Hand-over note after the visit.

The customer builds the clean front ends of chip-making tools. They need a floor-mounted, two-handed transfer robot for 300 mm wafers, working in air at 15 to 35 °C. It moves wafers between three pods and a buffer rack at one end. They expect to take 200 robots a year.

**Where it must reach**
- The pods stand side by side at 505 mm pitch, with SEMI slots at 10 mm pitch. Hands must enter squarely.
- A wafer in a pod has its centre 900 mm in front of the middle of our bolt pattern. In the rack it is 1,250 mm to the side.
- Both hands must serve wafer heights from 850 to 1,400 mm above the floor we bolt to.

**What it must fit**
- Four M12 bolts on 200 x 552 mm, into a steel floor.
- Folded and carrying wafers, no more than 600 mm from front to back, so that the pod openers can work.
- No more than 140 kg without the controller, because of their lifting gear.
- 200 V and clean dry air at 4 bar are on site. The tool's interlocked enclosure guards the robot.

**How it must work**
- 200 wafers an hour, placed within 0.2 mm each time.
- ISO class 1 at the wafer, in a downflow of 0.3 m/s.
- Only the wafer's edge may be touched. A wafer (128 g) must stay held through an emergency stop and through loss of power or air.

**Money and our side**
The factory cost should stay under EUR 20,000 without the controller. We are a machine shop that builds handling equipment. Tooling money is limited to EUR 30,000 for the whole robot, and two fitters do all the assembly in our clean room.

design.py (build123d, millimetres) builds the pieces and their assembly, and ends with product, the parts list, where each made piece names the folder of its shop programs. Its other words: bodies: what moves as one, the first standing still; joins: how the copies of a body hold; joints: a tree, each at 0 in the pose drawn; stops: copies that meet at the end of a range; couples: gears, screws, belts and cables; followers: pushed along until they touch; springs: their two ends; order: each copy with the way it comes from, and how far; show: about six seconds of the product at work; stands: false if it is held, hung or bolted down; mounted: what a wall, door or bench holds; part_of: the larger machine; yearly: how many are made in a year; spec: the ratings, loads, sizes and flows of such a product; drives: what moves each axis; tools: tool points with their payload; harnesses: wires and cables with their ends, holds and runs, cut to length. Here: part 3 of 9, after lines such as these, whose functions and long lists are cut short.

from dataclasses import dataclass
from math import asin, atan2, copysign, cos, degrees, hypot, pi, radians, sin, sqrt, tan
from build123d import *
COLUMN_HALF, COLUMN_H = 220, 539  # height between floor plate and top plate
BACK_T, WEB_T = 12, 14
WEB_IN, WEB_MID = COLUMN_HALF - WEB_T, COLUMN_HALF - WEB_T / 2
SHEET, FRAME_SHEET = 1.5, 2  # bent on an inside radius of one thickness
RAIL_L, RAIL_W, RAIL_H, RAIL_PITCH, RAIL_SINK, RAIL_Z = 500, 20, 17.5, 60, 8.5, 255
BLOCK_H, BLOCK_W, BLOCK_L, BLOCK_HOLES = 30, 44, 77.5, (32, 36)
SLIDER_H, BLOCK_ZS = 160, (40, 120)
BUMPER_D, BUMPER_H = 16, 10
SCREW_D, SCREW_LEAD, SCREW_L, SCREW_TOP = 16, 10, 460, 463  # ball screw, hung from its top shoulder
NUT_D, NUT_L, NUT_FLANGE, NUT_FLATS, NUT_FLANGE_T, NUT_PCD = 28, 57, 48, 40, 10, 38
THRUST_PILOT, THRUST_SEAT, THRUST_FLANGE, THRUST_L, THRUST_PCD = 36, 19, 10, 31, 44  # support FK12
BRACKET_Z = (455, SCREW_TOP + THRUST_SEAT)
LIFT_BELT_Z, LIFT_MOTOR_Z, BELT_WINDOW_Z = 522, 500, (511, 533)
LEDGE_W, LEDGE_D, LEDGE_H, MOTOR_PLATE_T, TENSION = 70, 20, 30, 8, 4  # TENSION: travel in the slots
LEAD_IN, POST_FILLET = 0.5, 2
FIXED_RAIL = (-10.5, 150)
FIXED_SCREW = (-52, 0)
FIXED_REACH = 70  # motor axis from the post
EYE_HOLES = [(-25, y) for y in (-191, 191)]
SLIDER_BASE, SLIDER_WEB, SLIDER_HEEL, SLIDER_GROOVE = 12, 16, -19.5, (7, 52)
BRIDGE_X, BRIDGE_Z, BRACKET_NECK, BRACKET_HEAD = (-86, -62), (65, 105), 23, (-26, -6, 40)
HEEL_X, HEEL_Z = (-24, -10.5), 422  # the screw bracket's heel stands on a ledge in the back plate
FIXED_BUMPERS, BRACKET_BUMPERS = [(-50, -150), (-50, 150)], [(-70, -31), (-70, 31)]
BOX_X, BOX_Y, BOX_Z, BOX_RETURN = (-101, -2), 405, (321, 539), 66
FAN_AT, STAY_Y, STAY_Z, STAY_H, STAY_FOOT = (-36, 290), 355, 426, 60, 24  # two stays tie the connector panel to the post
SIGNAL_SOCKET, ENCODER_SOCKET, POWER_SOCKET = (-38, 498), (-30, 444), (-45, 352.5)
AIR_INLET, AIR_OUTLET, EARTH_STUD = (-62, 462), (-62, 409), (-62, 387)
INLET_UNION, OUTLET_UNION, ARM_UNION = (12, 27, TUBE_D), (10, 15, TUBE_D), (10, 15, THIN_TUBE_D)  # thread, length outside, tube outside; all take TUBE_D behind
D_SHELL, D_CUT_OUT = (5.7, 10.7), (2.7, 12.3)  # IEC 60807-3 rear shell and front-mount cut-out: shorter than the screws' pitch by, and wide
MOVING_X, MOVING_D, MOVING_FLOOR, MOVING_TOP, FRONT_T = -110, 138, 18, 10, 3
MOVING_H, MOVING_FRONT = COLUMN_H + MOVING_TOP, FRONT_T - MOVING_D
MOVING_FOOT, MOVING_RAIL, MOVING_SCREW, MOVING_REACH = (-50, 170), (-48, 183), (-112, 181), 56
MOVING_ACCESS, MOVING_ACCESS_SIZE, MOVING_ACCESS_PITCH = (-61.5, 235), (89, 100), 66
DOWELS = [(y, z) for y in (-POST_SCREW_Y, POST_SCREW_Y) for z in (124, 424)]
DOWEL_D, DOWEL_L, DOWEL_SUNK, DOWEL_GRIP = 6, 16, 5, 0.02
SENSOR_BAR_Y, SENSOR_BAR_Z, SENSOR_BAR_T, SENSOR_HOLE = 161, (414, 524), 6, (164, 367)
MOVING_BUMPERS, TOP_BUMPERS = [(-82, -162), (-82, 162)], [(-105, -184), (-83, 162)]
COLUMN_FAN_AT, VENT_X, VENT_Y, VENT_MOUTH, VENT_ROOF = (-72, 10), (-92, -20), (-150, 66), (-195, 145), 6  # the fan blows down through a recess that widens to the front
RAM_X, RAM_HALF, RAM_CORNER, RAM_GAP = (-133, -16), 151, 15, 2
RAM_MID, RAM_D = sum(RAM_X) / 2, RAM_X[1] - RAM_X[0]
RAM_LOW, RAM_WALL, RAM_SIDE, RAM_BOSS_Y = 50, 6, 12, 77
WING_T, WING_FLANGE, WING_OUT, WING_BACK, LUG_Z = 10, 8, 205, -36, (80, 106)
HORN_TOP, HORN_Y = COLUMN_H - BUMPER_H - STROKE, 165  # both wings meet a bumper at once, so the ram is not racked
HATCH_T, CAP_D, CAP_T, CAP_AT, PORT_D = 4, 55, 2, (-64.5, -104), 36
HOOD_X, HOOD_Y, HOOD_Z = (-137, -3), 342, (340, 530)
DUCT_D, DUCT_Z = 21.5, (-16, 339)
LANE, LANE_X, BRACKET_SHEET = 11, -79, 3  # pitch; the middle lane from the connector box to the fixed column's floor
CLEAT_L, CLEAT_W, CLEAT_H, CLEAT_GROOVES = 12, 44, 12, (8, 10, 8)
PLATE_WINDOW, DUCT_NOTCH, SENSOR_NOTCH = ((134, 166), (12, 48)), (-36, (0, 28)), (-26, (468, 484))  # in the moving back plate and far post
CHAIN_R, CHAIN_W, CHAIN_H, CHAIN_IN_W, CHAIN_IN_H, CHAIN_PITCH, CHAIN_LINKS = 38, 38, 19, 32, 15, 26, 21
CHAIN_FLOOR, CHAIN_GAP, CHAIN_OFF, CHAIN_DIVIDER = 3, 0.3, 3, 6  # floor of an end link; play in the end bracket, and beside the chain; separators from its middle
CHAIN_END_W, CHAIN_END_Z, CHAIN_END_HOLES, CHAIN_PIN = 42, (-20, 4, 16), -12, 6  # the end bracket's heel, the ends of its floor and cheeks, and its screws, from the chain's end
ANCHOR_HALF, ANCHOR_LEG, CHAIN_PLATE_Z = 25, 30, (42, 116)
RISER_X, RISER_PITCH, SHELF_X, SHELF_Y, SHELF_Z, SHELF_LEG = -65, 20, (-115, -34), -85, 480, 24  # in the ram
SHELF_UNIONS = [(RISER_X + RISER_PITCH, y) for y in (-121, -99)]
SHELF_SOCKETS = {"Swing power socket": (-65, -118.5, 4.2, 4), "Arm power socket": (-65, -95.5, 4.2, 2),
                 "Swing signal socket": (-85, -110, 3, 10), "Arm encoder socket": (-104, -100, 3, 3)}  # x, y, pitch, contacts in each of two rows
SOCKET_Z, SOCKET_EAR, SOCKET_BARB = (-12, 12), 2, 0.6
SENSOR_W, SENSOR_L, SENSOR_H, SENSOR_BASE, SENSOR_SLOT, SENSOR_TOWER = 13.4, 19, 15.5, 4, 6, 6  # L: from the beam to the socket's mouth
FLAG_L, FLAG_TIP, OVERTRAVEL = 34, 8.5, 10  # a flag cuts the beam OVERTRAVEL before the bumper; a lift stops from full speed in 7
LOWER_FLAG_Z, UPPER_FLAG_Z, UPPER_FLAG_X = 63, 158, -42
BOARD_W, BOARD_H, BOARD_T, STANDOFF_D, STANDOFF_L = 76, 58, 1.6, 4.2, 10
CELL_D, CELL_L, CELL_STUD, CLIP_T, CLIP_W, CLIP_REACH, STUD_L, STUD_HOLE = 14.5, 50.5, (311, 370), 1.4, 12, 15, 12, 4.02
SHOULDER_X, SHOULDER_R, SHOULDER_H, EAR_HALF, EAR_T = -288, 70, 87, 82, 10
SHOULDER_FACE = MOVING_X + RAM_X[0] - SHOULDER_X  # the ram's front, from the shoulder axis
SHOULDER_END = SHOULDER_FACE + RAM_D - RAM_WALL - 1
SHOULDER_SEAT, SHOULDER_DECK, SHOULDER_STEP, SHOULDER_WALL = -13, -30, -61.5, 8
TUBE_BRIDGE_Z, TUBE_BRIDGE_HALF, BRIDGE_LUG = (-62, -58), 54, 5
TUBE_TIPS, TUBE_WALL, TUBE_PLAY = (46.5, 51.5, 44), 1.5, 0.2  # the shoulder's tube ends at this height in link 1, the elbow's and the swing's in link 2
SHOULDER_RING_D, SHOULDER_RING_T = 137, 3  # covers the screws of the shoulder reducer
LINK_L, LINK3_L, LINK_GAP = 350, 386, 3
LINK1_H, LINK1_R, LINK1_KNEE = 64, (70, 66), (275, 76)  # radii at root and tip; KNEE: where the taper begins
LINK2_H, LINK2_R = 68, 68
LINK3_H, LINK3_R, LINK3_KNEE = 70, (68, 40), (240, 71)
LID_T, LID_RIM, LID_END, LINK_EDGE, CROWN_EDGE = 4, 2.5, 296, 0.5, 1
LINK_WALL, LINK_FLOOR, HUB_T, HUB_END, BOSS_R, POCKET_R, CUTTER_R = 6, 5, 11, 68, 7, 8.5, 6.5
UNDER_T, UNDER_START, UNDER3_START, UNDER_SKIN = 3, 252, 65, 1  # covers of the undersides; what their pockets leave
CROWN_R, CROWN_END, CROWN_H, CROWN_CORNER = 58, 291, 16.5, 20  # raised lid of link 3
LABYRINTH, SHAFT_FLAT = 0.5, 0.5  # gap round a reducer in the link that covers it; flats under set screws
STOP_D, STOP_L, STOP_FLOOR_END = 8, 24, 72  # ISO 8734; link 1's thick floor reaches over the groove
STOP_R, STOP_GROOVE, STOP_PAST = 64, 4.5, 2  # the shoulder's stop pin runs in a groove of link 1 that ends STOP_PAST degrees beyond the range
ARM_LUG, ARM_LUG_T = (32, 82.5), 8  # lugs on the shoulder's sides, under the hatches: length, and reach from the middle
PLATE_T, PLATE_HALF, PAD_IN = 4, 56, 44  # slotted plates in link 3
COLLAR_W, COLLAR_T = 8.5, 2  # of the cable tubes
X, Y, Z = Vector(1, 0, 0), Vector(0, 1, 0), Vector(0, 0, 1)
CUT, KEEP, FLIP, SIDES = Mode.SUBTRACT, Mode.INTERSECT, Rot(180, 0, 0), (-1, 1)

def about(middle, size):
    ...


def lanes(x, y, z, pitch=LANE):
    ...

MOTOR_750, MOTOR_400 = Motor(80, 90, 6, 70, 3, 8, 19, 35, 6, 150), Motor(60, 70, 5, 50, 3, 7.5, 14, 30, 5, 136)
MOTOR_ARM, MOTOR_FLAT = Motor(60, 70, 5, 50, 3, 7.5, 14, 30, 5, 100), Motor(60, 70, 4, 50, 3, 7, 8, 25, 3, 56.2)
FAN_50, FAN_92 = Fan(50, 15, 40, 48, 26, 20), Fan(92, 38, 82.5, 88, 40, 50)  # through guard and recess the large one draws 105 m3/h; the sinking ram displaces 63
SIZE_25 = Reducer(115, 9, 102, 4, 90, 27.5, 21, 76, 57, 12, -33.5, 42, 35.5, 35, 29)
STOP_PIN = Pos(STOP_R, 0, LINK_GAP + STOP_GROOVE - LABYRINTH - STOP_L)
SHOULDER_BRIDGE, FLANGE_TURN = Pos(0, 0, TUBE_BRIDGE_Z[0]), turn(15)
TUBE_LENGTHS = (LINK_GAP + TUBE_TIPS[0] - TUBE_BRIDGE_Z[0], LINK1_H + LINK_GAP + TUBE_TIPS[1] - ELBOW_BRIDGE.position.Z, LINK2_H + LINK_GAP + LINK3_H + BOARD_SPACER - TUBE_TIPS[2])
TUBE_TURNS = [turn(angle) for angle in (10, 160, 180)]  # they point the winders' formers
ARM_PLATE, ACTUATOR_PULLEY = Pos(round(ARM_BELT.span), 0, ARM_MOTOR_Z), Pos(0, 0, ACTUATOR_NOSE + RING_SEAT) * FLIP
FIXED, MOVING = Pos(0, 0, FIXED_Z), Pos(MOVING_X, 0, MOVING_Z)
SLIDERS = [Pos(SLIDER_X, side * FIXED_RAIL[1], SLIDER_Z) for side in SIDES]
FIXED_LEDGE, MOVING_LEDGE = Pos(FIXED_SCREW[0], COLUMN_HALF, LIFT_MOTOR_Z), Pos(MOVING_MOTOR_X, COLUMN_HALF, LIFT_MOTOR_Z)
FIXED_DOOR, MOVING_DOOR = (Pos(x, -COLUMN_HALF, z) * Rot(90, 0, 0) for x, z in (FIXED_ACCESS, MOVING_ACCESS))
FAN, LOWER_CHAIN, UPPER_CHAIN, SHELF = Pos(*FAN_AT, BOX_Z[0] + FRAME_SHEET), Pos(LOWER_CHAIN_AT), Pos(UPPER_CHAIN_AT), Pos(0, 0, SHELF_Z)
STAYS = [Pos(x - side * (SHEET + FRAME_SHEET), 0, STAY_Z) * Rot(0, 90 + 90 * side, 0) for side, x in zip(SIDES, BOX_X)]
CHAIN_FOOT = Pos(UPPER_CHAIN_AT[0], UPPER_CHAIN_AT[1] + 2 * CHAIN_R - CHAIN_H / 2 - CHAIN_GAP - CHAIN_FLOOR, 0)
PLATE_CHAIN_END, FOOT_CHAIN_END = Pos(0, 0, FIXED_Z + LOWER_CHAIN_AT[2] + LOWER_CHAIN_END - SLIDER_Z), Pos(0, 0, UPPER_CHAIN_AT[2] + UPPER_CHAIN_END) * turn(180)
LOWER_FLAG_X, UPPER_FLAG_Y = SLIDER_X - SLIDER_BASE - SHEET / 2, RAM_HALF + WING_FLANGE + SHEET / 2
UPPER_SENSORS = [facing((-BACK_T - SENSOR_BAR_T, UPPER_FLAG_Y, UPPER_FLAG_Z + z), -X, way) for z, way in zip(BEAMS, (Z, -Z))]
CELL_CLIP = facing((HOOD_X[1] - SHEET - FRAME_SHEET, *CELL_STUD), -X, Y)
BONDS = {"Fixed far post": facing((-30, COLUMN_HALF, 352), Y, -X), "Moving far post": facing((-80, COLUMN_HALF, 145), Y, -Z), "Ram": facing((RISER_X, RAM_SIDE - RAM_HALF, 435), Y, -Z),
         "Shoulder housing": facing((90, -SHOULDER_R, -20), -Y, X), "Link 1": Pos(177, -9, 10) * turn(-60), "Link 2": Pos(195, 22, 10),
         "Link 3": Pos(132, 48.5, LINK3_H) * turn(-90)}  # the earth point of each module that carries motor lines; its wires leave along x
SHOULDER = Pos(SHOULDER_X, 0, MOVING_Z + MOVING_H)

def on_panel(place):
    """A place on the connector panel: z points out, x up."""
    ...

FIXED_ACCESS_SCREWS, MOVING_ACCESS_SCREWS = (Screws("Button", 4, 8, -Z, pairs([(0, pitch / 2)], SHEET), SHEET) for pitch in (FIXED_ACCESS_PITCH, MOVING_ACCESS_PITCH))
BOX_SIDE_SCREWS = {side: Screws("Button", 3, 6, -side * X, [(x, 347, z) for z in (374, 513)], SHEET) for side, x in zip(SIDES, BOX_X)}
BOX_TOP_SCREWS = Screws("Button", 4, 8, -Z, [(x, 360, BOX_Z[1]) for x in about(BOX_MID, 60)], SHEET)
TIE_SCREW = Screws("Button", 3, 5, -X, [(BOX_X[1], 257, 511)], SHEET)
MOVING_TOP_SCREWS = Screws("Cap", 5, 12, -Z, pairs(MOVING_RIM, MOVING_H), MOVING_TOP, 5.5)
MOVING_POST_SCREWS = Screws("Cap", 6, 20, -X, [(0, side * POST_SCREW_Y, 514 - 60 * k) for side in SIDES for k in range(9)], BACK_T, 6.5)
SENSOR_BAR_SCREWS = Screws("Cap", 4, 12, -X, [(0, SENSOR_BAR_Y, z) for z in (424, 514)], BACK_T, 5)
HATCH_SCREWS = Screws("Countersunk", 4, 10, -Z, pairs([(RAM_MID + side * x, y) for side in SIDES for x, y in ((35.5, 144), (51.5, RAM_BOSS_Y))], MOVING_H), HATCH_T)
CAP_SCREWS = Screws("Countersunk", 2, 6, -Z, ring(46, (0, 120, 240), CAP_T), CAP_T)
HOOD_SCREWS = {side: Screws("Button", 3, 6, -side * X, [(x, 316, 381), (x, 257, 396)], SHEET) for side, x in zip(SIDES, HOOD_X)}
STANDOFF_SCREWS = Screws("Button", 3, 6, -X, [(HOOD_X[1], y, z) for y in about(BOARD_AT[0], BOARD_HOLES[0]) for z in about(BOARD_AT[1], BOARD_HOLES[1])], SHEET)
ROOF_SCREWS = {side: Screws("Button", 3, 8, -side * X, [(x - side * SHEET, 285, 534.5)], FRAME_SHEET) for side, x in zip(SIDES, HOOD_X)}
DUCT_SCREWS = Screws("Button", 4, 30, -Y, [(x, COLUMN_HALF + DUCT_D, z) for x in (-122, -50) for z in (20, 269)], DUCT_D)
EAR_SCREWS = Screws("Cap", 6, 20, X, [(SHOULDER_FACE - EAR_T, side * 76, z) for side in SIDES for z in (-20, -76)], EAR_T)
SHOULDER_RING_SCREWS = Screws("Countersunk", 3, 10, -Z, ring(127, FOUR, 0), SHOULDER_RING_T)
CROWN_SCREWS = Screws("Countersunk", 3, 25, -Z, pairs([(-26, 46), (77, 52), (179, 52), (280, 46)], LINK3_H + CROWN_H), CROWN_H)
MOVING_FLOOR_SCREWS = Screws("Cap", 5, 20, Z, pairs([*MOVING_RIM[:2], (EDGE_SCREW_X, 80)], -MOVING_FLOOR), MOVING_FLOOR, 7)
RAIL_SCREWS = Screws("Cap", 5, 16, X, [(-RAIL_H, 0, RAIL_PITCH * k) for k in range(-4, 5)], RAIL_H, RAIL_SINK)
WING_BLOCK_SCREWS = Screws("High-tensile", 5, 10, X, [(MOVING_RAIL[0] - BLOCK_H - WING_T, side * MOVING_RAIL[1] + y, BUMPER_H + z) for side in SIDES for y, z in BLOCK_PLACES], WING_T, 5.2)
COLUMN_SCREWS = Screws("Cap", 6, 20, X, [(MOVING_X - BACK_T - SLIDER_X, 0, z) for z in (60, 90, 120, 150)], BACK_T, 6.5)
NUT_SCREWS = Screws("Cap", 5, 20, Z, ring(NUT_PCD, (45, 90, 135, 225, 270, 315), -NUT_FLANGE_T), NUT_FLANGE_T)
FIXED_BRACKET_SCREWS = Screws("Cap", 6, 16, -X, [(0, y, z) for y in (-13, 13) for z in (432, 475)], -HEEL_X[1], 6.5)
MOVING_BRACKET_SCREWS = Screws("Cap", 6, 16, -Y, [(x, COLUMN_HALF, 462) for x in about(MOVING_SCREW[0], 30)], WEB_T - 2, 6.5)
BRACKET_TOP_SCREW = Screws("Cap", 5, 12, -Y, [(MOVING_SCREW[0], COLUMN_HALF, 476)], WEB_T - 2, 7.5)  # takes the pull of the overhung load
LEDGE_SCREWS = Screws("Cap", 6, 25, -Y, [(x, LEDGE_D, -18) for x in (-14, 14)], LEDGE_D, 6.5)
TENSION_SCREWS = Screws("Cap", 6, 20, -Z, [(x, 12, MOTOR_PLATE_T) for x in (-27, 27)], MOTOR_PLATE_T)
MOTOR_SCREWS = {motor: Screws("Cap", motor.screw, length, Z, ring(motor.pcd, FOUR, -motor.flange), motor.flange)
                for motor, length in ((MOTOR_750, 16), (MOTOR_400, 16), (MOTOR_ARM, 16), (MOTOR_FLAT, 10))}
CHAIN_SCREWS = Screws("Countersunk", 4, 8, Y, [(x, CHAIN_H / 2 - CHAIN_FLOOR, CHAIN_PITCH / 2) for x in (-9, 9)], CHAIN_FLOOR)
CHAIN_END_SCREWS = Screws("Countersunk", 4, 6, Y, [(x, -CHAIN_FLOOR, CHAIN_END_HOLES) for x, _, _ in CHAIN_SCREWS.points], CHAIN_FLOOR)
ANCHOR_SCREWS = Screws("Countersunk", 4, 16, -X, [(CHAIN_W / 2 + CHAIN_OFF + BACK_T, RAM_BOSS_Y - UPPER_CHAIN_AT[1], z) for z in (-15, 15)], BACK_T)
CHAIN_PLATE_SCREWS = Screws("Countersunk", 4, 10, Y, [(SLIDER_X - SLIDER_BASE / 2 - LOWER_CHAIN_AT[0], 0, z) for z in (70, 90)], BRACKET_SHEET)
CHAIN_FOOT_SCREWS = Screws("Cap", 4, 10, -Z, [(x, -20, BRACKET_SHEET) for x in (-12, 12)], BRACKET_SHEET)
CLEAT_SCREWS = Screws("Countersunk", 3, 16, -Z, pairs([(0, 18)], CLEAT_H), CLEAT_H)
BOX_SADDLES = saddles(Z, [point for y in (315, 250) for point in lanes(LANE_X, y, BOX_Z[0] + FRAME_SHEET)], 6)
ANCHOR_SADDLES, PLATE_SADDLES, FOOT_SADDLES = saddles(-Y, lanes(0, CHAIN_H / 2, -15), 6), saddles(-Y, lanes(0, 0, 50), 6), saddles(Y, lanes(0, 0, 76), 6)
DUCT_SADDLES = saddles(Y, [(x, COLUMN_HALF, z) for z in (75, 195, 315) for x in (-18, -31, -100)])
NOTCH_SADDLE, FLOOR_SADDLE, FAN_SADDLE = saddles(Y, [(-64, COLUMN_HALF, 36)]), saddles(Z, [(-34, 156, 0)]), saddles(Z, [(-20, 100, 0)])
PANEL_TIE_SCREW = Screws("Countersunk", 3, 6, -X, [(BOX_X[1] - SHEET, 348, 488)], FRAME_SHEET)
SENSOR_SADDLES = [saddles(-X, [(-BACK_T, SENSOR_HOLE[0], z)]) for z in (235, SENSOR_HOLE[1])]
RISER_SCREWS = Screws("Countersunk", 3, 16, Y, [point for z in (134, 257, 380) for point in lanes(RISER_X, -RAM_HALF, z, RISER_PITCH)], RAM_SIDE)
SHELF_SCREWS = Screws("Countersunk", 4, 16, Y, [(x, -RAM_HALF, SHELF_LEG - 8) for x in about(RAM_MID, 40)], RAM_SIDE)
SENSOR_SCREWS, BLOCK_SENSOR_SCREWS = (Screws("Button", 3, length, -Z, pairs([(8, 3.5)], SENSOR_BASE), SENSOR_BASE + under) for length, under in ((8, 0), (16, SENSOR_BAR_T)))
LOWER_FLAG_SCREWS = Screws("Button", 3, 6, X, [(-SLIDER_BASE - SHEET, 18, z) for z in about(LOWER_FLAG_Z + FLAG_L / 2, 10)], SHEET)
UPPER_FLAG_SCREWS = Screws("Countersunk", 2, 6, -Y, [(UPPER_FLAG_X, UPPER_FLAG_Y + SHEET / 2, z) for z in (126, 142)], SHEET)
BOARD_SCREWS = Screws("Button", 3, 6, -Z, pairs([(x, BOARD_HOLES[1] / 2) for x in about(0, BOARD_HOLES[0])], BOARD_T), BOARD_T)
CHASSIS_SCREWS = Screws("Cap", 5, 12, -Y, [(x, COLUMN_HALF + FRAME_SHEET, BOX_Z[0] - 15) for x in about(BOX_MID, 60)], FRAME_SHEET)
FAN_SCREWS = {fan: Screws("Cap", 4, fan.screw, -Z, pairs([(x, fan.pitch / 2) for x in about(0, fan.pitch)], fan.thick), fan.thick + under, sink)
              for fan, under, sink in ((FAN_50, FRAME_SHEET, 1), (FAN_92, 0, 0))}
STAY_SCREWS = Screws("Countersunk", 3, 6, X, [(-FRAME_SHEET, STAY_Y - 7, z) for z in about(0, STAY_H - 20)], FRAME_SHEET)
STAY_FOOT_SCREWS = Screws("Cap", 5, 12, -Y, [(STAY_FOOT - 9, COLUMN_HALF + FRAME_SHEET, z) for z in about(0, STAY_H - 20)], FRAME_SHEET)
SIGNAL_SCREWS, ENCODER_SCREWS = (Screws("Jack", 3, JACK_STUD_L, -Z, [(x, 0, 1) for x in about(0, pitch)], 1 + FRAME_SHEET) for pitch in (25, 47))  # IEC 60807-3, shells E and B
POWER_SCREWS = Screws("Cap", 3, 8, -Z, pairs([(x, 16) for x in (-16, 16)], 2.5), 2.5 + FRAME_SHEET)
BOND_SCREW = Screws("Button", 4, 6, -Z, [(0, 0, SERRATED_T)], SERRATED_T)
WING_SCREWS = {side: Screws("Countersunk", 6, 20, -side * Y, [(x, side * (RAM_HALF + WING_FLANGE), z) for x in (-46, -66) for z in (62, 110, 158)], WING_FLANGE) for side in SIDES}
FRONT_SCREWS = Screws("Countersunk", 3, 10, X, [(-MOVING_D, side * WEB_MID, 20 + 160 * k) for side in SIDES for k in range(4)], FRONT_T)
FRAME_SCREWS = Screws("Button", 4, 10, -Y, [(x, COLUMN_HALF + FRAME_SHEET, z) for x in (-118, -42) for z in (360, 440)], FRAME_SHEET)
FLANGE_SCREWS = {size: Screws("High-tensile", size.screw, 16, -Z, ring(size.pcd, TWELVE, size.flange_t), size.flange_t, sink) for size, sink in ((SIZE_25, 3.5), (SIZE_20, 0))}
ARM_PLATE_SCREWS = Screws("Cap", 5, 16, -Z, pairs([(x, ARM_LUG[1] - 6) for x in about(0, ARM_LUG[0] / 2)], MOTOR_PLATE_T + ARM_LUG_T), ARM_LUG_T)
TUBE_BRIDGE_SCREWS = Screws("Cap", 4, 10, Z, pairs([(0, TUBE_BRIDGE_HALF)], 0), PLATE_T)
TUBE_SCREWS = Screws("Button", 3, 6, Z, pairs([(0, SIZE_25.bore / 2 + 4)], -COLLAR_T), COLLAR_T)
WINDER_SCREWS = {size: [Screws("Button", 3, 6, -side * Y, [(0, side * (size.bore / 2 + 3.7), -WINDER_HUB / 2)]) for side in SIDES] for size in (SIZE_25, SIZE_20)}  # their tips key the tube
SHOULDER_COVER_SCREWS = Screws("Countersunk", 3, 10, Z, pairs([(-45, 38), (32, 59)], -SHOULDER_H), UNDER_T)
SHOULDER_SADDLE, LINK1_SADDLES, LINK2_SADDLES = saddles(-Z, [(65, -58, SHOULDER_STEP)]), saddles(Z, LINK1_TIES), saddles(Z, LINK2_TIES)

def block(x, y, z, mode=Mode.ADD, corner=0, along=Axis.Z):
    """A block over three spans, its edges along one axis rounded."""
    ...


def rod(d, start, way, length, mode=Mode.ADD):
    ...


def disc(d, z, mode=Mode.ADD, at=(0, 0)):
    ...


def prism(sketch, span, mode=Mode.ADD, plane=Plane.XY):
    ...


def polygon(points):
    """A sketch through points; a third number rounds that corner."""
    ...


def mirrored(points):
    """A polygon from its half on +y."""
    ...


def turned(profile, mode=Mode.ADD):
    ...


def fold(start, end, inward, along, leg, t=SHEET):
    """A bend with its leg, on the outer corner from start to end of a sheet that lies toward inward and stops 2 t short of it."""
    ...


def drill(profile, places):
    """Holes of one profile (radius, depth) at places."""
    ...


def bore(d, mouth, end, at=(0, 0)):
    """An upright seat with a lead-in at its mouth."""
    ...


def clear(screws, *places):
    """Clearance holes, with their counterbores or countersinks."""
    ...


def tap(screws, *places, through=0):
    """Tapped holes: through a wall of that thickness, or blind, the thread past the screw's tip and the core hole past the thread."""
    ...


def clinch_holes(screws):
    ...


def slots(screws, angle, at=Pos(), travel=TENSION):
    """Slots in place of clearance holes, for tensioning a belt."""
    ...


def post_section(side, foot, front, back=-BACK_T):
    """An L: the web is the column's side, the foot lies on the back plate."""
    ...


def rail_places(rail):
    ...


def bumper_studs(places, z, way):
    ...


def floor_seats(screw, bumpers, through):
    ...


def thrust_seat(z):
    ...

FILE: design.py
def make_fixed_screw_bracket():
    with BuildPart() as bracket:
        column, z = Pos(*FIXED_SCREW, SCREW_TOP).inverse(), [z - SCREW_TOP for z in BRACKET_Z]
        front, neck, half = BRACKET_HEAD
        prism(mirrored([(front, half, 3), (neck, half, 3), (neck, BRACKET_NECK, POCKET_R), (HEEL_X[1] - FIXED_SCREW[0], BRACKET_NECK)]), z)
        block([x - FIXED_SCREW[0] for x in HEEL_X], about(0, 2 * BRACKET_NECK), (HEEL_Z - SCREW_TOP, z[0]))
        thrust_seat(z)
        tap(FIXED_BRACKET_SCREWS, column)
        tap(bumper_studs(BRACKET_BUMPERS, BRACKET_Z[0], Z), column)
    return bracket.part


def make_moving_screw_bracket():
    with BuildPart() as bracket:
        column, face, z = Pos(*MOVING_SCREW, SCREW_TOP).inverse(), WEB_IN + 2 - MOVING_SCREW[1], [z - SCREW_TOP for z in BRACKET_Z]
        block(about(0, 45), (-24, face), z)
        thrust_seat(z)
        tap(MOVING_BRACKET_SCREWS, column)
        tap(BRACKET_TOP_SCREW, column, through=face - THRUST_PILOT / 2 + 1)
    return bracket.part


def make_motor_ledge():
    with BuildPart() as ledge:
        block(about(0, LEDGE_W), (0, LEDGE_D), (-LEDGE_H, 0))
        clear(LEDGE_SCREWS)
        tap(TENSION_SCREWS)
    return ledge.part


def motor_seat(motor):
    bore(motor.pilot, 0, MOTOR_PLATE_T)
    tap(MOTOR_SCREWS[motor], through=MOTOR_PLATE_T)


def lift_motor_plate(motor, reach):
    with BuildPart() as plate:
        block(about(0, max(motor.square, LEDGE_W)), (TENSION / 2 - reach, motor.square / 2 + 2), (0, MOTOR_PLATE_T), corner=3)
        motor_seat(motor)
        slots(TENSION_SCREWS, 90, Pos(0, -reach))
    return plate.part


def make_fixed_motor_plate():
    return lift_motor_plate(MOTOR_750, FIXED_REACH)


def make_moving_motor_plate():
    return lift_motor_plate(MOTOR_400, MOVING_REACH)


def make_chain_anchor():
    """Holds a drag chain's end, and the ties behind it"""
    t, wall, face = BRACKET_SHEET, CHAIN_W / 2 + CHAIN_OFF, CHAIN_H / 2
    with BuildPart() as anchor:
        block((-CHAIN_W / 2, wall - 2 * t), (face, face + t), (-ANCHOR_HALF, ANCHOR_HALF))
        fold((wall, face, -ANCHOR_HALF), (wall, face, ANCHOR_HALF), -X, Y, ANCHOR_LEG, t)
        for screws in (CHAIN_SCREWS, ANCHOR_SADDLES, ANCHOR_SCREWS):
            tap(screws, through=t)
    return anchor.part


def make_chain_plate():
    with BuildPart() as plate:
        block(about(0, CHAIN_END_W), (0, BRACKET_SHEET), CHAIN_PLATE_Z, corner=3, along=Axis.Y)
        tap(CHAIN_END_SCREWS, PLATE_CHAIN_END, through=BRACKET_SHEET)
        tap(PLATE_SADDLES, through=BRACKET_SHEET)
        clear(CHAIN_PLATE_SCREWS)
    return plate.part


def make_chain_foot():
    t = BRACKET_SHEET
    with BuildPart() as foot:
        block(about(0, CHAIN_END_W), (-t, 0), (2 * t, FOOT_CHAIN_END.position.Z + CHAIN_END_Z[1]))
        fold((-CHAIN_END_W / 2, 0, 0), (CHAIN_END_W / 2, 0, 0), Z, -Y, ANCHOR_LEG, t)
        tap(CHAIN_END_SCREWS, FOOT_CHAIN_END, through=t)
        tap(FOOT_SADDLES, through=t)
        clear(CHAIN_FOOT_SCREWS)
    return foot.part


def make_cable_cleat():
    with BuildSketch() as grooves:
        for at, wide in zip(lanes(0, 0, 0), CLEAT_GROOVES):
            with Locations(at):
                SlotOverall(2 * wide - 1, wide, rotation=90)
    with BuildPart() as cleat:
        block(about(0, CLEAT_L), about(0, CLEAT_W), (0, CLEAT_H))
        prism(grooves.sketch, about(0, CLEAT_L), CUT, Plane.YZ)
        clear(CLEAT_SCREWS)
    return cleat.part


def make_lower_flag():
    with BuildPart() as flag:
        block((-SLIDER_BASE - SHEET, -SLIDER_BASE), (SLIDER_WEB / 2 + 5, WEB_IN - FLAG_TIP - FIXED_RAIL[1]), (LOWER_FLAG_Z, LOWER_FLAG_Z + FLAG_L), corner=1, along=Axis.X)
        clear(LOWER_FLAG_SCREWS)
    return flag.part

def make_connector_panel():
    """The end and the floor of the connector box, with returns for its covers."""
    t = FRAME_SHEET
    x, z = (BOX_X[0] + SHEET, BOX_X[1] - SHEET), (BOX_Z[0], BOX_Z[1] - SHEET)
    left, right, low, high = x[0] + 2 * t, x[1] - 2 * t, z[0] + 2 * t, z[1] - 2 * t
    with BuildPart() as panel:
        block((left, right), (BOX_Y - t, BOX_Y), (low, high))
        for side, edge in zip(SIDES, x):
            fold((edge, BOX_Y, low + t), (edge, BOX_Y, high - t), -side * X, -Y, BOX_RETURN, t)
            clinch_holes(BOX_SIDE_SCREWS[side])
        fold((left + t, BOX_Y, z[1]), (right - t, BOX_Y, z[1]), -Z, -Y, BOX_RETURN - 10, t)
        fold((left + t, BOX_Y, z[0]), (right - t, BOX_Y, z[0]), Z, -Y, BOX_Y - COLUMN_HALF - 2 * t, t)
        fold((left + t, COLUMN_HALF, z[0] + t), (right - t, COLUMN_HALF, z[0] + t), Y, -Z, 26, t)
        clinch_holes(BOX_TOP_SCREWS)
        clear(CHASSIS_SCREWS)
        clear(PANEL_TIE_SCREW)
        for k in range(-3, 4):  # the fan's grille
            block(about(FAN_AT[0] + 7 * k, 4.5), about(FAN_AT[1], round(sqrt(FAN_50.bore**2 - (14 * k) ** 2)) - 4), (z[0], z[0] + t), CUT, 2)
        clear(FAN_SCREWS[FAN_50], FAN)
        clear(STAY_SCREWS, *STAYS)
        tap(BOX_SADDLES, through=t)
        for place, screws in ((SIGNAL_SOCKET, SIGNAL_SCREWS), (ENCODER_SOCKET, ENCODER_SCREWS)):
            block(about(place[0], D_CUT_OUT[1]), (BOX_Y - t, BOX_Y), about(place[1], 2 * screws.points[1][0] - D_CUT_OUT[0]), CUT, 2, Axis.Y)
            clear(screws, on_panel(place))
        for place, d in ((POWER_SOCKET, 30), (AIR_INLET, 12.2), (AIR_OUTLET, 10.2), (EARTH_STUD, 4.5)):
            rod(d, on_panel(place).position, -Y, t, CUT)
        clear(POWER_SCREWS, on_panel(POWER_SOCKET))
    return panel.part


def make_box_stay():
    t = FRAME_SHEET
    with BuildPart() as stay:
        block((0, t), (COLUMN_HALF + 2 * t, STAY_Y), about(0, STAY_H))
        fold(*((0, COLUMN_HALF, z) for z in about(0, STAY_H)), Y, X, STAY_FOOT, t)
        clear(STAY_FOOT_SCREWS)
        tap(STAY_SCREWS, through=t)
    return stay.part


def make_box_hood():
    with BuildPart() as hood:
        y = (COLUMN_HALF + 1, BOX_Y)
        block((BOX_X[1] - SHEET, BOX_X[1]), y, (BOX_Z[0], BOX_Z[1] - 2 * SHEET))
        fold((BOX_X[1], y[0], BOX_Z[1]), (BOX_X[1], y[1], BOX_Z[1]), -Z, -X, BOX_X[1] - BOX_X[0])
        for screws in (BOX_SIDE_SCREWS[1], BOX_TOP_SCREWS, TIE_SCREW):
            clear(screws)
    return hood.part


def make_box_side():
    with BuildPart() as sheet:
        block((BOX_X[0], BOX_X[0] + SHEET), (COLUMN_HALF + 1, BOX_Y), (BOX_Z[0], BOX_Z[1] - SHEET - 0.5))
        clear(BOX_SIDE_SCREWS[-1])
    return sheet.part


# ---- Moving column
def dowel_holes(d, depth):
    for y, z in DOWELS:
        rod(d, (0, y, z), -X, depth, CUT)


def make_moving_back_plate():
    with BuildPart() as plate:
        block((-BACK_T, 0), (-COLUMN_HALF, COLUMN_HALF), (0, COLUMN_H))
        block((-BACK_T, 0), *PLATE_WINDOW, CUT, 6, Axis.X)
        clear(MOVING_POST_SCREWS)
        clear(SENSOR_BAR_SCREWS)
        clear(COLUMN_SCREWS, *(MOVING.inverse() * at for at in SLIDERS))
        dowel_holes(DOWEL_D + DOWEL_GRIP, BACK_T)
        tap(BLOCK_SENSOR_SCREWS, UPPER_SENSORS[0])
        tap(SENSOR_SADDLES[0])
        tap(SENSOR_SADDLES[1], through=BACK_T)
        tap(MOVING_TOP_SCREWS)
        tap(MOVING_FLOOR_SCREWS)
    return plate.part


def moving_post(side):
    with BuildPart() as part:
        prism(post_section(side, MOVING_FOOT, MOVING_FRONT), (0, COLUMN_H))
        block((MOVING_FOOT[0], MOVING_RAIL[0]), (side * MOVING_FOOT[1], side * (MOVING_RAIL[1] + RAIL_W / 2)), (0, COLUMN_H), CUT)  # seat and shoulder of the rail
        tap(RAIL_SCREWS, *rail_places(MOVING_RAIL))
        dowel_holes(DOWEL_D - DOWEL_GRIP, DOWEL_SUNK + DOWEL_L + 3)
        for screws in (MOVING_POST_SCREWS, MOVING_TOP_SCREWS, MOVING_FLOOR_SCREWS, FRONT_SCREWS):
            tap(screws)
    return part.part


def make_moving_near_post():
    with BuildPart() as part:
        add(moving_post(-1))
        block((-96, MOVING_FOOT[0] - 2), (-COLUMN_HALF, -WEB_IN), about(MOVING_ACCESS[1], 50), CUT, 6, Axis.Y)  # for the grease gun
        tap(MOVING_ACCESS_SCREWS, MOVING_DOOR)
    return part.part


def make_moving_far_post():
    with BuildPart() as part:
        add(moving_post(1))
        block((MOVING_FRONT - 10, MOVING_SCREW[0] + 28), (WEB_IN, WEB_IN + 2), (BRACKET_Z[0], COLUMN_H + 10), CUT, 5.5, Axis.Y)  # step under the screw bracket
        block((-127, -66), (WEB_IN, COLUMN_HALF), BELT_WINDOW_Z, CUT, 5.5, Axis.Y)
        block((-120, -60), (WEB_IN, COLUMN_HALF), about(MOVING_ACCESS[1], 50), CUT, 6, Axis.Y)  # for the grease gun, under the cable duct
        for x, z in (DUCT_NOTCH, SENSOR_NOTCH):
            block((x, 0), (MOVING_FOOT[1], COLUMN_HALF), z, CUT)
        tap(DUCT_SADDLES)
        tap(NOTCH_SADDLE)
        clear(MOVING_BRACKET_SCREWS)
        clear(BRACKET_TOP_SCREW)
        tap(BOND_SCREW, BONDS["Moving far post"])
        tap(LEDGE_SCREWS, MOVING_LEDGE, through=WEB_T + POST_FILLET)
        tap(FRAME_SCREWS)
        tap(DUCT_SCREWS)
    return part.part


def make_moving_floor_plate():
    with BuildPart() as plate:
        block((-MOVING_D, 0), (-COLUMN_HALF, COLUMN_HALF), (-MOVING_FLOOR, 0))
        clear(MOVING_FLOOR_SCREWS)
        floor_seats(MOVING_SCREW, MOVING_BUMPERS, 0)
        tap(CHAIN_FOOT_SCREWS, CHAIN_FOOT)
        tap(FLOOR_SADDLE)
        tap(FAN_SADDLE)
        (throat, back), front = VENT_X, -2 * MOVING_D
        near, far = ([(front, wide), (throat, wide, 12), (throat, narrow, 12), (back, narrow, 12)] for wide, narrow in zip(VENT_MOUTH, VENT_Y))
        prism(polygon([*near, *far[::-1]]), (-MOVING_FLOOR, -VENT_ROOF), CUT)
        disc(FAN_92.bore, (-VENT_ROOF, 0), CUT, COLUMN_FAN_AT)
        tap(FAN_SCREWS[FAN_92], Pos(*COLUMN_FAN_AT), through=VENT_ROOF)
    return plate.part


def ram_outline(grow=0):
    back, front, half, corner = RAM_X[1] + grow, RAM_X[0] - grow, RAM_HALF + grow, RAM_CORNER + grow / 2
    return mirrored([(back, half - corner), (back - corner, half), (front + corner, half), (front, half - corner)])


def make_moving_top_plate():
    with BuildSketch() as opening:  # the ram rises through it
        add(ram_outline(RAM_GAP))
        fillet(opening.vertices(), 4)
        with Locations((-MOVING_D, 0)):
            Rectangle(20, 2 * (RAM_HALF - RAM_CORNER + RAM_GAP + 1))
    with BuildPart() as plate:
        block((-MOVING_D, 0), (-COLUMN_HALF, COLUMN_HALF), (0, MOVING_TOP))
        prism(opening.sketch, (0, MOVING_TOP), CUT)
        clear(MOVING_TOP_SCREWS, Pos(0, 0, -COLUMN_H))
        for at in EYE_HOLES:
            disc(6, (0, MOVING_TOP), CUT, at)  # tapped M6
        tap(bumper_studs(TOP_BUMPERS[:1], 0, Z), through=MOVING_TOP)
        tap(bumper_studs(TOP_BUMPERS[1:], 0, Z))
    return plate.part


def make_front_cover():
    with BuildPart() as cover:
        block((-MOVING_D, MOVING_FRONT), (-COLUMN_HALF, COLUMN_HALF), (0.5, COLUMN_H - 0.5))
        block((-MOVING_D, MOVING_FRONT), about(0, 2 * (EAR_HALF + RAM_GAP)), (MOVING_H - SHOULDER_H - 4, MOVING_H + 10), CUT, 4, Axis.X)
        clear(FRONT_SCREWS)
    return cover.part


def make_sensor_bar():
    """Takes the upper limit sensor of the ram"""
    with BuildPart() as bar:
        block((-BACK_T - SENSOR_BAR_T, -BACK_T), about(UPPER_FLAG_Y, 15), SENSOR_BAR_Z)
        tap(SENSOR_BAR_SCREWS, through=SENSOR_BAR_T)
        tap(SENSOR_SCREWS, UPPER_SENSORS[1], through=SENSOR_BAR_T)
    return bar.part


def make_sensor_block():
    """Packs the lower one out as far"""
    with BuildPart() as part:
        block((-SENSOR_TOWER / 2, SENSOR_L), about(0, 15), (-SENSOR_BAR_T, 0))
        clear(BLOCK_SENSOR_SCREWS)
    return part.part


def make_upper_flag():
    (front, back), tip, low = about(UPPER_FLAG_X, 10), -BACK_T - SENSOR_BAR_T - FLAG_TIP, UPPER_FLAG_SCREWS.points[0][2] - 5
    outline = [(front, low, 1), (back, low, 1), (back, UPPER_FLAG_Z, 1), (tip, UPPER_FLAG_Z, 1), (tip, UPPER_FLAG_Z + FLAG_L, 1), (front, UPPER_FLAG_Z + FLAG_L, 1)]
    with BuildPart() as flag:
        prism(polygon(outline), about(-UPPER_FLAG_Y, SHEET), plane=Plane.XZ)
        clear(UPPER_FLAG_SCREWS)
    return flag.part


def make_junction_board():
    """Feeds four encoders, backs up all six, and passes the signals on to the arm"""
    with BuildPart() as board:
        block(about(0, BOARD_W), about(0, BOARD_H), (0, BOARD_T), corner=2)
        for x, y, _ in BOARD_SCREWS.points:
            disc(3.2, (0, BOARD_T), CUT, (x, y))
    return board.part


def make_hood_frame():
    t, x, z = FRAME_SHEET, (HOOD_X[0] + SHEET, HOOD_X[1] - SHEET), (HOOD_Z[0] + 4, COLUMN_H)
    with BuildPart() as frame:
        block((x[0] + 2 * t, x[1] - 2 * t), (COLUMN_HALF, COLUMN_HALF + t), z)
        for side, edge in zip(SIDES, x):
            fold((edge, COLUMN_HALF, z[0]), (edge, COLUMN_HALF, z[1]), -side * X, Y, HOOD_Y - 4 - COLUMN_HALF, t)
            clinch_holes(HOOD_SCREWS[side])
            clear(ROOF_SCREWS[side])
        block(x, (COLUMN_HALF, COLUMN_HALF + 3 * t), (BRACKET_Z[0] - 2, z[1]), CUT)  # round the motor's ledge and the belt
        clear(FRAME_SCREWS)
        for point in STANDOFF_SCREWS.points:
            rod(STANDOFF_D, point, -X, SHEET + t, CUT)
        rod(STUD_HOLE, CELL_CLIP.position, X, t, CUT)
    return frame.part


def make_motor_hood():
    left, right, low = HOOD_X[0] + 2 * SHEET, HOOD_X[1] - 2 * SHEET, HOOD_Z[0] + 2 * SHEET
    with BuildPart() as hood:
        block((left, right), (HOOD_Y - SHEET, HOOD_Y), (low, HOOD_Z[1]))
        for side, edge in zip(SIDES, HOOD_X):
            fold((edge, HOOD_Y, low + 0.5), (edge, HOOD_Y, HOOD_Z[1]), -side * X, -Y, HOOD_Y - COLUMN_HALF - 2)
            clear(HOOD_SCREWS[side])
        fold((left + 0.5, HOOD_Y, HOOD_Z[0]), (right - 0.5, HOOD_Y, HOOD_Z[0]), Z, -Y, HOOD_Y - COLUMN_HALF - DUCT_D)
        clear(STANDOFF_SCREWS)
    return hood.part


def make_hood_roof():
    with BuildPart() as roof:
        block(HOOD_X, (COLUMN_HALF + 0.2, HOOD_Y), (0, MOVING_TOP))
        for side, edge in zip(SIDES, HOOD_X):  # lugs inside the frame
            face = edge - side * (SHEET + FRAME_SHEET)
            block((face, face - side * 8), (COLUMN_HALF + 10, HOOD_Y - 28), (-9, 0))
            tap(ROOF_SCREWS[side], Pos(0, 0, -COLUMN_H), through=8)
        block((HOOD_X[0] + 4, HOOD_X[1] - 4), (HOOD_Y - 10, HOOD_Y - 3), (-9, 0))
    return roof.part


def make_cable_duct():
    x, y, low = (HOOD_X[0] + 3, HOOD_X[1]), COLUMN_HALF + DUCT_D, DUCT_Z[0] + 2 * SHEET
    with BuildPart() as duct:
        block((x[0] + 2 * SHEET, x[1] - 2 * SHEET), (y - SHEET, y), (low, DUCT_Z[1]))
        for side, edge in zip(SIDES, x):
            fold((edge, y, low + 0.5), (edge, y, DUCT_Z[1]), -side * X, -Y, DUCT_D)
        fold((x[0] + 2 * SHEET + 0.5, y, DUCT_Z[0]), (x[1] - 2 * SHEET - 0.5, y, DUCT_Z[0]), Z, -Y, DUCT_D)
        clear(DUCT_SCREWS)
    return duct.part


# ---- Ram
def ram_room():
    with BuildSketch() as room:
        with Locations((RAM_MID, 0)):
            RectangleRounded(RAM_D - 2 * RAM_WALL, 2 * (RAM_HALF - RAM_SIDE), 12)
            with GridLocations(RAM_D, 2 * RAM_BOSS_Y, 2, 2):  # ribs for the screws
                RectangleRounded(2 * RAM_SIDE, 13, 3, mode=CUT)
    return room.sketch


def make_ram():
    """A hollow extrusion, faced on its sides for the wings and on its front for the shoulder, which a notch at the top locates."""
    with BuildPart() as ram:
        prism(ram_outline(), (RAM_LOW, MOVING_H))
        prism(ram_room(), (RAM_LOW, MOVING_H), CUT)
        block((RAM_X[0], RAM_MID), about(0, 2 * SHOULDER_R + 0.2), (MOVING_H - SHOULDER_H, MOVING_H), CUT)
        for side in SIDES:
            block(RAM_X, (side * SHOULDER_R, side * RAM_HALF), (MOVING_H - HATCH_T, MOVING_H), CUT)
            tap(WING_SCREWS[side], through=RAM_SIDE)
        tap(EAR_SCREWS, MOVING.inverse() * SHOULDER, through=RAM_SIDE)
        tap(HATCH_SCREWS)
        clear(ANCHOR_SCREWS, UPPER_CHAIN)
        clear(RISER_SCREWS)
        clear(SHELF_SCREWS, SHELF)
        tap(BOND_SCREW, BONDS["Ram"], through=RAM_SIDE)
    return ram.part


def socket_size(pitch, count):
    return 2 * pitch + 3, count * pitch + 3


def make_plug_shelf():
    """Under the near hatch: here the arm's wires and tubes part from the column's"""
    t, wall = FRAME_SHEET, RAM_SIDE - RAM_HALF
    with BuildPart() as shelf:
        block(SHELF_X, (wall + 2 * t, SHELF_Y), (0, t))
        fold((SHELF_X[0], wall, 0), (SHELF_X[1], wall, 0), Y, Z, SHELF_LEG, t)
        for x, y, *contacts in SHELF_SOCKETS.values():
            wide, long = socket_size(*contacts)
            block(about(x, wide + 0.4), about(y, long + 2 * SOCKET_EAR + 0.2), (0, t), CUT, 0.5)
        for at in SHELF_UNIONS:
            disc(OUTLET_UNION[0] + 0.2, (0, t), CUT, at)
        clinch_holes(SHELF_SCREWS)
    return shelf.part


def wing(side):
    """An angle from the ram's side to two ball blocks"""
    with BuildPart() as part:
        seat, top = MOVING_RAIL[0] - BLOCK_H, BUMPER_H + SLIDER_H
        block((seat - WING_T, seat), (side * RAM_HALF, side * WING_OUT), (BUMPER_H, top))
        block((seat, WING_BACK), (side * RAM_HALF, side * (RAM_HALF + WING_FLANGE)), (RAM_LOW, top))
        clear(WING_SCREWS[side])
        clear(WING_BLOCK_SCREWS)
    return part.part


def make_stop_wing():
    with BuildPart() as part:
        add(wing(-1))
        seat, top = MOVING_RAIL[0] - BLOCK_H, HORN_TOP
        horn = [(seat, BUMPER_H + SLIDER_H), (seat, top), (TOP_BUMPERS[0][0] - 8, top), (TOP_BUMPERS[0][0] - 8, top - 14), (seat - WING_T, top - 14), (seat - WING_T, BUMPER_H + SLIDER_H)]
        prism(polygon(horn), (RAM_HALF, WING_OUT), plane=Plane.XZ)  # meets the bumper under the top plate
    return part.part


def make_nut_wing():
    with BuildPart() as part:
        add(wing(1))
        block((MOVING_FRONT + 2, MOVING_RAIL[0] - BLOCK_H), (RAM_HALF + 5, WING_OUT), LUG_Z)
        block(about(TOP_BUMPERS[1][0], WING_T), (RAM_HALF, HORN_Y), (BUMPER_H + SLIDER_H, HORN_TOP))
        bore(NUT_D, LUG_Z[1], LUG_Z[0], MOVING_SCREW)
        tap(UPPER_FLAG_SCREWS)
        tap(NUT_SCREWS, Pos(*MOVING_SCREW, LUG_Z[1]) * FLIP)
    return part.part


def hatch(side):
    with BuildPart() as part:
        prism(ram_outline(), (-HATCH_T, 0))
        block(RAM_X, (side * (SHOULDER_R + 0.5), side * RAM_HALF), (-HATCH_T, 0), KEEP)
        clear(HATCH_SCREWS, Pos(0, 0, -MOVING_H))
    return part.part


def make_near_hatch():
    with BuildPart() as part:
        add(hatch(-1))
        disc(PORT_D, (-HATCH_T, 0), CUT, CAP_AT)
        tap(CAP_SCREWS, Pos(*CAP_AT), through=HATCH_T)
    return part.part


def make_far_hatch():
    return hatch(1)


def make_port_cap():
    with BuildPart() as cap:
        disc(CAP_D, (0, CAP_T))
        clear(CAP_SCREWS)
    return cap.part


# ---- Shoulder and links
def tangent(centre, radius, point, way):
    """Where a line from a point on +y touches a circle about (centre, 0); way is 1 if the point lies ahead of it."""
    angle = atan2(point[1], point[0] - centre) + way * (pi / 2 - asin(radius / hypot(point[0] - centre, point[1])))
    return centre + radius * cos(angle), radius * sin(angle)


def link_outline(length, radii, knee=None, inset=0, span=None):
    """Two round ends joined by straight sides that bend at the knee; span keeps only that stretch."""
    root, tip = radii[0] - inset, radii[1] - inset
    knee = knee and (knee[0], knee[1] - inset)
    side = [tangent(0, root, knee, 1), knee, tangent(length, tip, knee, -1)] if knee else [(0, root), (length, tip)]
    with BuildSketch() as outline:
        with BuildLine():
            Polyline(*side)
            Polyline(*((x, -y) for x, y in side))
            for (x, y), end in ((side[0], -root), (side[-1], length + tip)):
                ThreePointArc((x, y), (end, 0), (x, -y))
        make_face()
        if span:
            with Locations((sum(span) / 2, 0)):
                Rectangle(span[1] - span[0], 4 * root, mode=KEEP)
            fillet([v for v in outline.vertices() if round(v.X, 3) in span], POCKET_R if inset >= LINK_WALL else 4)
    return outline.sketch


def less_bosses(outline, places, length, radius=BOSS_R, corner=POCKET_R, pads=()):
    """A pocket less its pads and a lug at each place, which runs out into the nearest wall; its corners are the cutter's."""
    with BuildSketch() as pocket:
        add(outline)
        for x, y, *_ in places:
            outward = Vector(x - min(max(x, 0), length), y).normalized()
            SlotCenterPoint(Vector(x, y) + outward * 15, (x, y), 2 * radius, mode=CUT)
        for pad in pads:
            add(pad, mode=CUT)
        offset(amount=-corner)
        offset(amount=corner)
    return pocket.sketch


def round_the_joint(shape, span):
    """A lid's end goes round the flange of the next joint"""
    with BuildSketch() as outline:
        add(shape)
        if span and LID_END - LINK_WALL < span[1] < LINK_L:
            with Locations((LINK_L, 0)):
                Circle(SIZE_25.flange / 2 + 1 + LID_END - span[1], mode=CUT)
            fillet(outline.vertices().sort_by_distance((LINK_L, 0, 0))[:2], 20)
    return outline.sketch


def link1_outline(inset=0, span=None):
    return round_the_joint(link_outline(LINK_L, LINK1_R, LINK1_KNEE, inset, span), span)


def link2_outline(inset=0, span=None):
    return round_the_joint(link_outline(LINK_L, (LINK2_R, LINK2_R), None, inset, span), span)


def link3_outline(inset=0, span=None):
    return link_outline(LINK3_L, LINK3_R, LINK3_KNEE, inset, span)


def shoulder_outline(inset, end):
    return link_outline(2 * SHOULDER_END, (SHOULDER_R, SHOULDER_R), None, inset, (-100, end))


def crown_outline(inset=0):
    with BuildSketch() as outline:
        Circle(CROWN_R - inset)
        add(mirrored([(0, CROWN_R - inset), (CROWN_END - inset, CROWN_R - inset, CROWN_CORNER - inset)]))
    return outline.sketch


def crown_room(wall):
    return less_bosses(crown_outline(wall), CROWN_SCREWS.points, CROWN_END - CROWN_R, 4.5, CUTTER_R)


def flat_cover(outline, t, screws):
    """A plate with countersunk screws, its outer face on z = 0."""
    with BuildPart() as cover:
        prism(outline, (0, t * screws.way.Z))
        clear(screws, Pos(0, 0, -screws.points[0][2]))
    return cover.part

def make_shoulder_housing():
    room, step = SHOULDER_R - SHOULDER_WALL, SHOULDER_FACE + RAM_WALL
    with BuildPart() as housing:
        prism(shoulder_outline(0, SHOULDER_END), (-SHOULDER_H, 0))
        block((SHOULDER_FACE - EAR_T, SHOULDER_FACE), (-EAR_HALF, EAR_HALF), (-SHOULDER_H, 0))
        block(about(ARM_PLATE.position.X, ARM_LUG[0]), about(0, 2 * ARM_LUG[1]), (SHOULDER_STEP, SHOULDER_STEP + ARM_LUG_T))  # the belt is tightened here, from above
        block((step, SHOULDER_END), (-EAR_HALF, EAR_HALF), (-SHOULDER_H, SHOULDER_STEP), CUT)  # seat of the motor plate, inside the ram
        for lugs, top in ((SHOULDER_COVER_SCREWS.points, TUBE_BRIDGE_Z[1]), (SHOULDER_COVER_SCREWS.points + TUBE_BRIDGE_SCREWS.points, SHOULDER_DECK)):
            prism(less_bosses(shoulder_outline(SHOULDER_WALL, step - 10), lugs, step), (-SHOULDER_H, top), CUT)
        block((15, SHOULDER_END - SHOULDER_WALL), about(0, 2 * room - 18), (-SHOULDER_H, SHOULDER_DECK), CUT, POCKET_R)
        block((SHOULDER_R, SHOULDER_END - SHOULDER_WALL), about(0, 2 * room - 18), (SHOULDER_DECK, -SHOULDER_WALL), CUT, POCKET_R)
        prism(shoulder_outline(LID_RIM, step + 10), (-SHOULDER_H, UNDER_T - SHOULDER_H), CUT)
        disc(SIZE_25.flange + 2, (SHOULDER_SEAT, 0), CUT)
        disc(SHOULDER_RING_D + 0.4, (-SHOULDER_RING_T, 0), CUT)
        tap(SHOULDER_RING_SCREWS)
        bore(SIZE_25.body, SHOULDER_SEAT, SHOULDER_DECK)
        tap(FLANGE_SCREWS[SIZE_25], Pos(0, 0, SHOULDER_SEAT) * FLANGE_TURN)
        disc(STOP_D - DOWEL_GRIP, (STOP_PIN.position.Z - 2, 0), CUT, (STOP_R, 0))
        clear(EAR_SCREWS)
        tap(SHOULDER_SADDLE)
        tap(BOND_SCREW, BONDS["Shoulder housing"])
        slots(ARM_PLATE_SCREWS, 0, ARM_PLATE)
        tap(TUBE_BRIDGE_SCREWS, SHOULDER_BRIDGE)
        tap(SHOULDER_COVER_SCREWS)
    return housing.part


def make_shoulder_ring():
    with BuildSketch() as outline:
        Circle(SHOULDER_RING_D / 2)
        Circle(SIZE_25.body / 2 + LABYRINTH, mode=CUT)
        SlotCenterPoint((SHOULDER_R, 0), (STOP_R, 0), STOP_D + 1, mode=CUT)  # round the stop pin
    return flat_cover(outline.sketch, SHOULDER_RING_T, SHOULDER_RING_SCREWS)


def make_shoulder_cover():
    return flat_cover(shoulder_outline(LID_RIM + 0.2, SHOULDER_FACE - 0.7), UNDER_T, SHOULDER_COVER_SCREWS)


def make_arm_motor_plate():
    corner = [(MOTOR_ARM.square / 2 + 2, MOTOR_ARM.square / 2 + 6, 3), (ARM_LUG[0] / 2, SHOULDER_R - 10, 10), (ARM_LUG[0] / 2, ARM_LUG[1], 3)]
    with BuildPart() as plate:
        prism(mirrored([*corner, *((-x, y, radius) for x, y, radius in corner[::-1])]), (0, MOTOR_PLATE_T))
        motor_seat(MOTOR_ARM)
        tap(ARM_PLATE_SCREWS, through=MOTOR_PLATE_T)
    return plate.part


def make_tube_bridge():
    end = TUBE_BRIDGE_HALF + 4.5
    with BuildPart() as bridge:
        prism(mirrored([(20, 15), (7, end), (-7, end), (-20, 15)]), (0, PLATE_T))
        disc(SIZE_25.bore - 2, (0, PLATE_T), CUT)
        clear(TUBE_BRIDGE_SCREWS)
        tap(TUBE_SCREWS, through=PLATE_T)
    return bridge.part


def winder_holes(size, length):
    for screws in WINDER_SCREWS[size]:
        drill([(screws.d / 2 + 0.05, depth) for depth in (0, screws.length + 1)], screws.entries(Pos(0, 0, length)))


def cable_tube(length, at):
    """Keeps the cables off a reducer's spinning bore; the mouths that they bend over are flared"""
    r = SIZE_25.bore / 2 - 1
    inside = r - TUBE_WALL
    with BuildPart() as tube:
        turned([(r, -COLLAR_T), (r + COLLAR_W, -COLLAR_T), (r + COLLAR_W, 0), (r - 0.05, 0), (r - 0.05, length), (inside + 1, length), (inside, length - 1), (inside, -0.5)])
        clear(TUBE_SCREWS, at.inverse())
        winder_holes(SIZE_25, length)
    return tube.part


def make_shoulder_tube():
    return cable_tube(TUBE_LENGTHS[0], TUBE_TURNS[0])


def make_elbow_tube():
    return cable_tube(TUBE_LENGTHS[1], TUBE_TURNS[1])
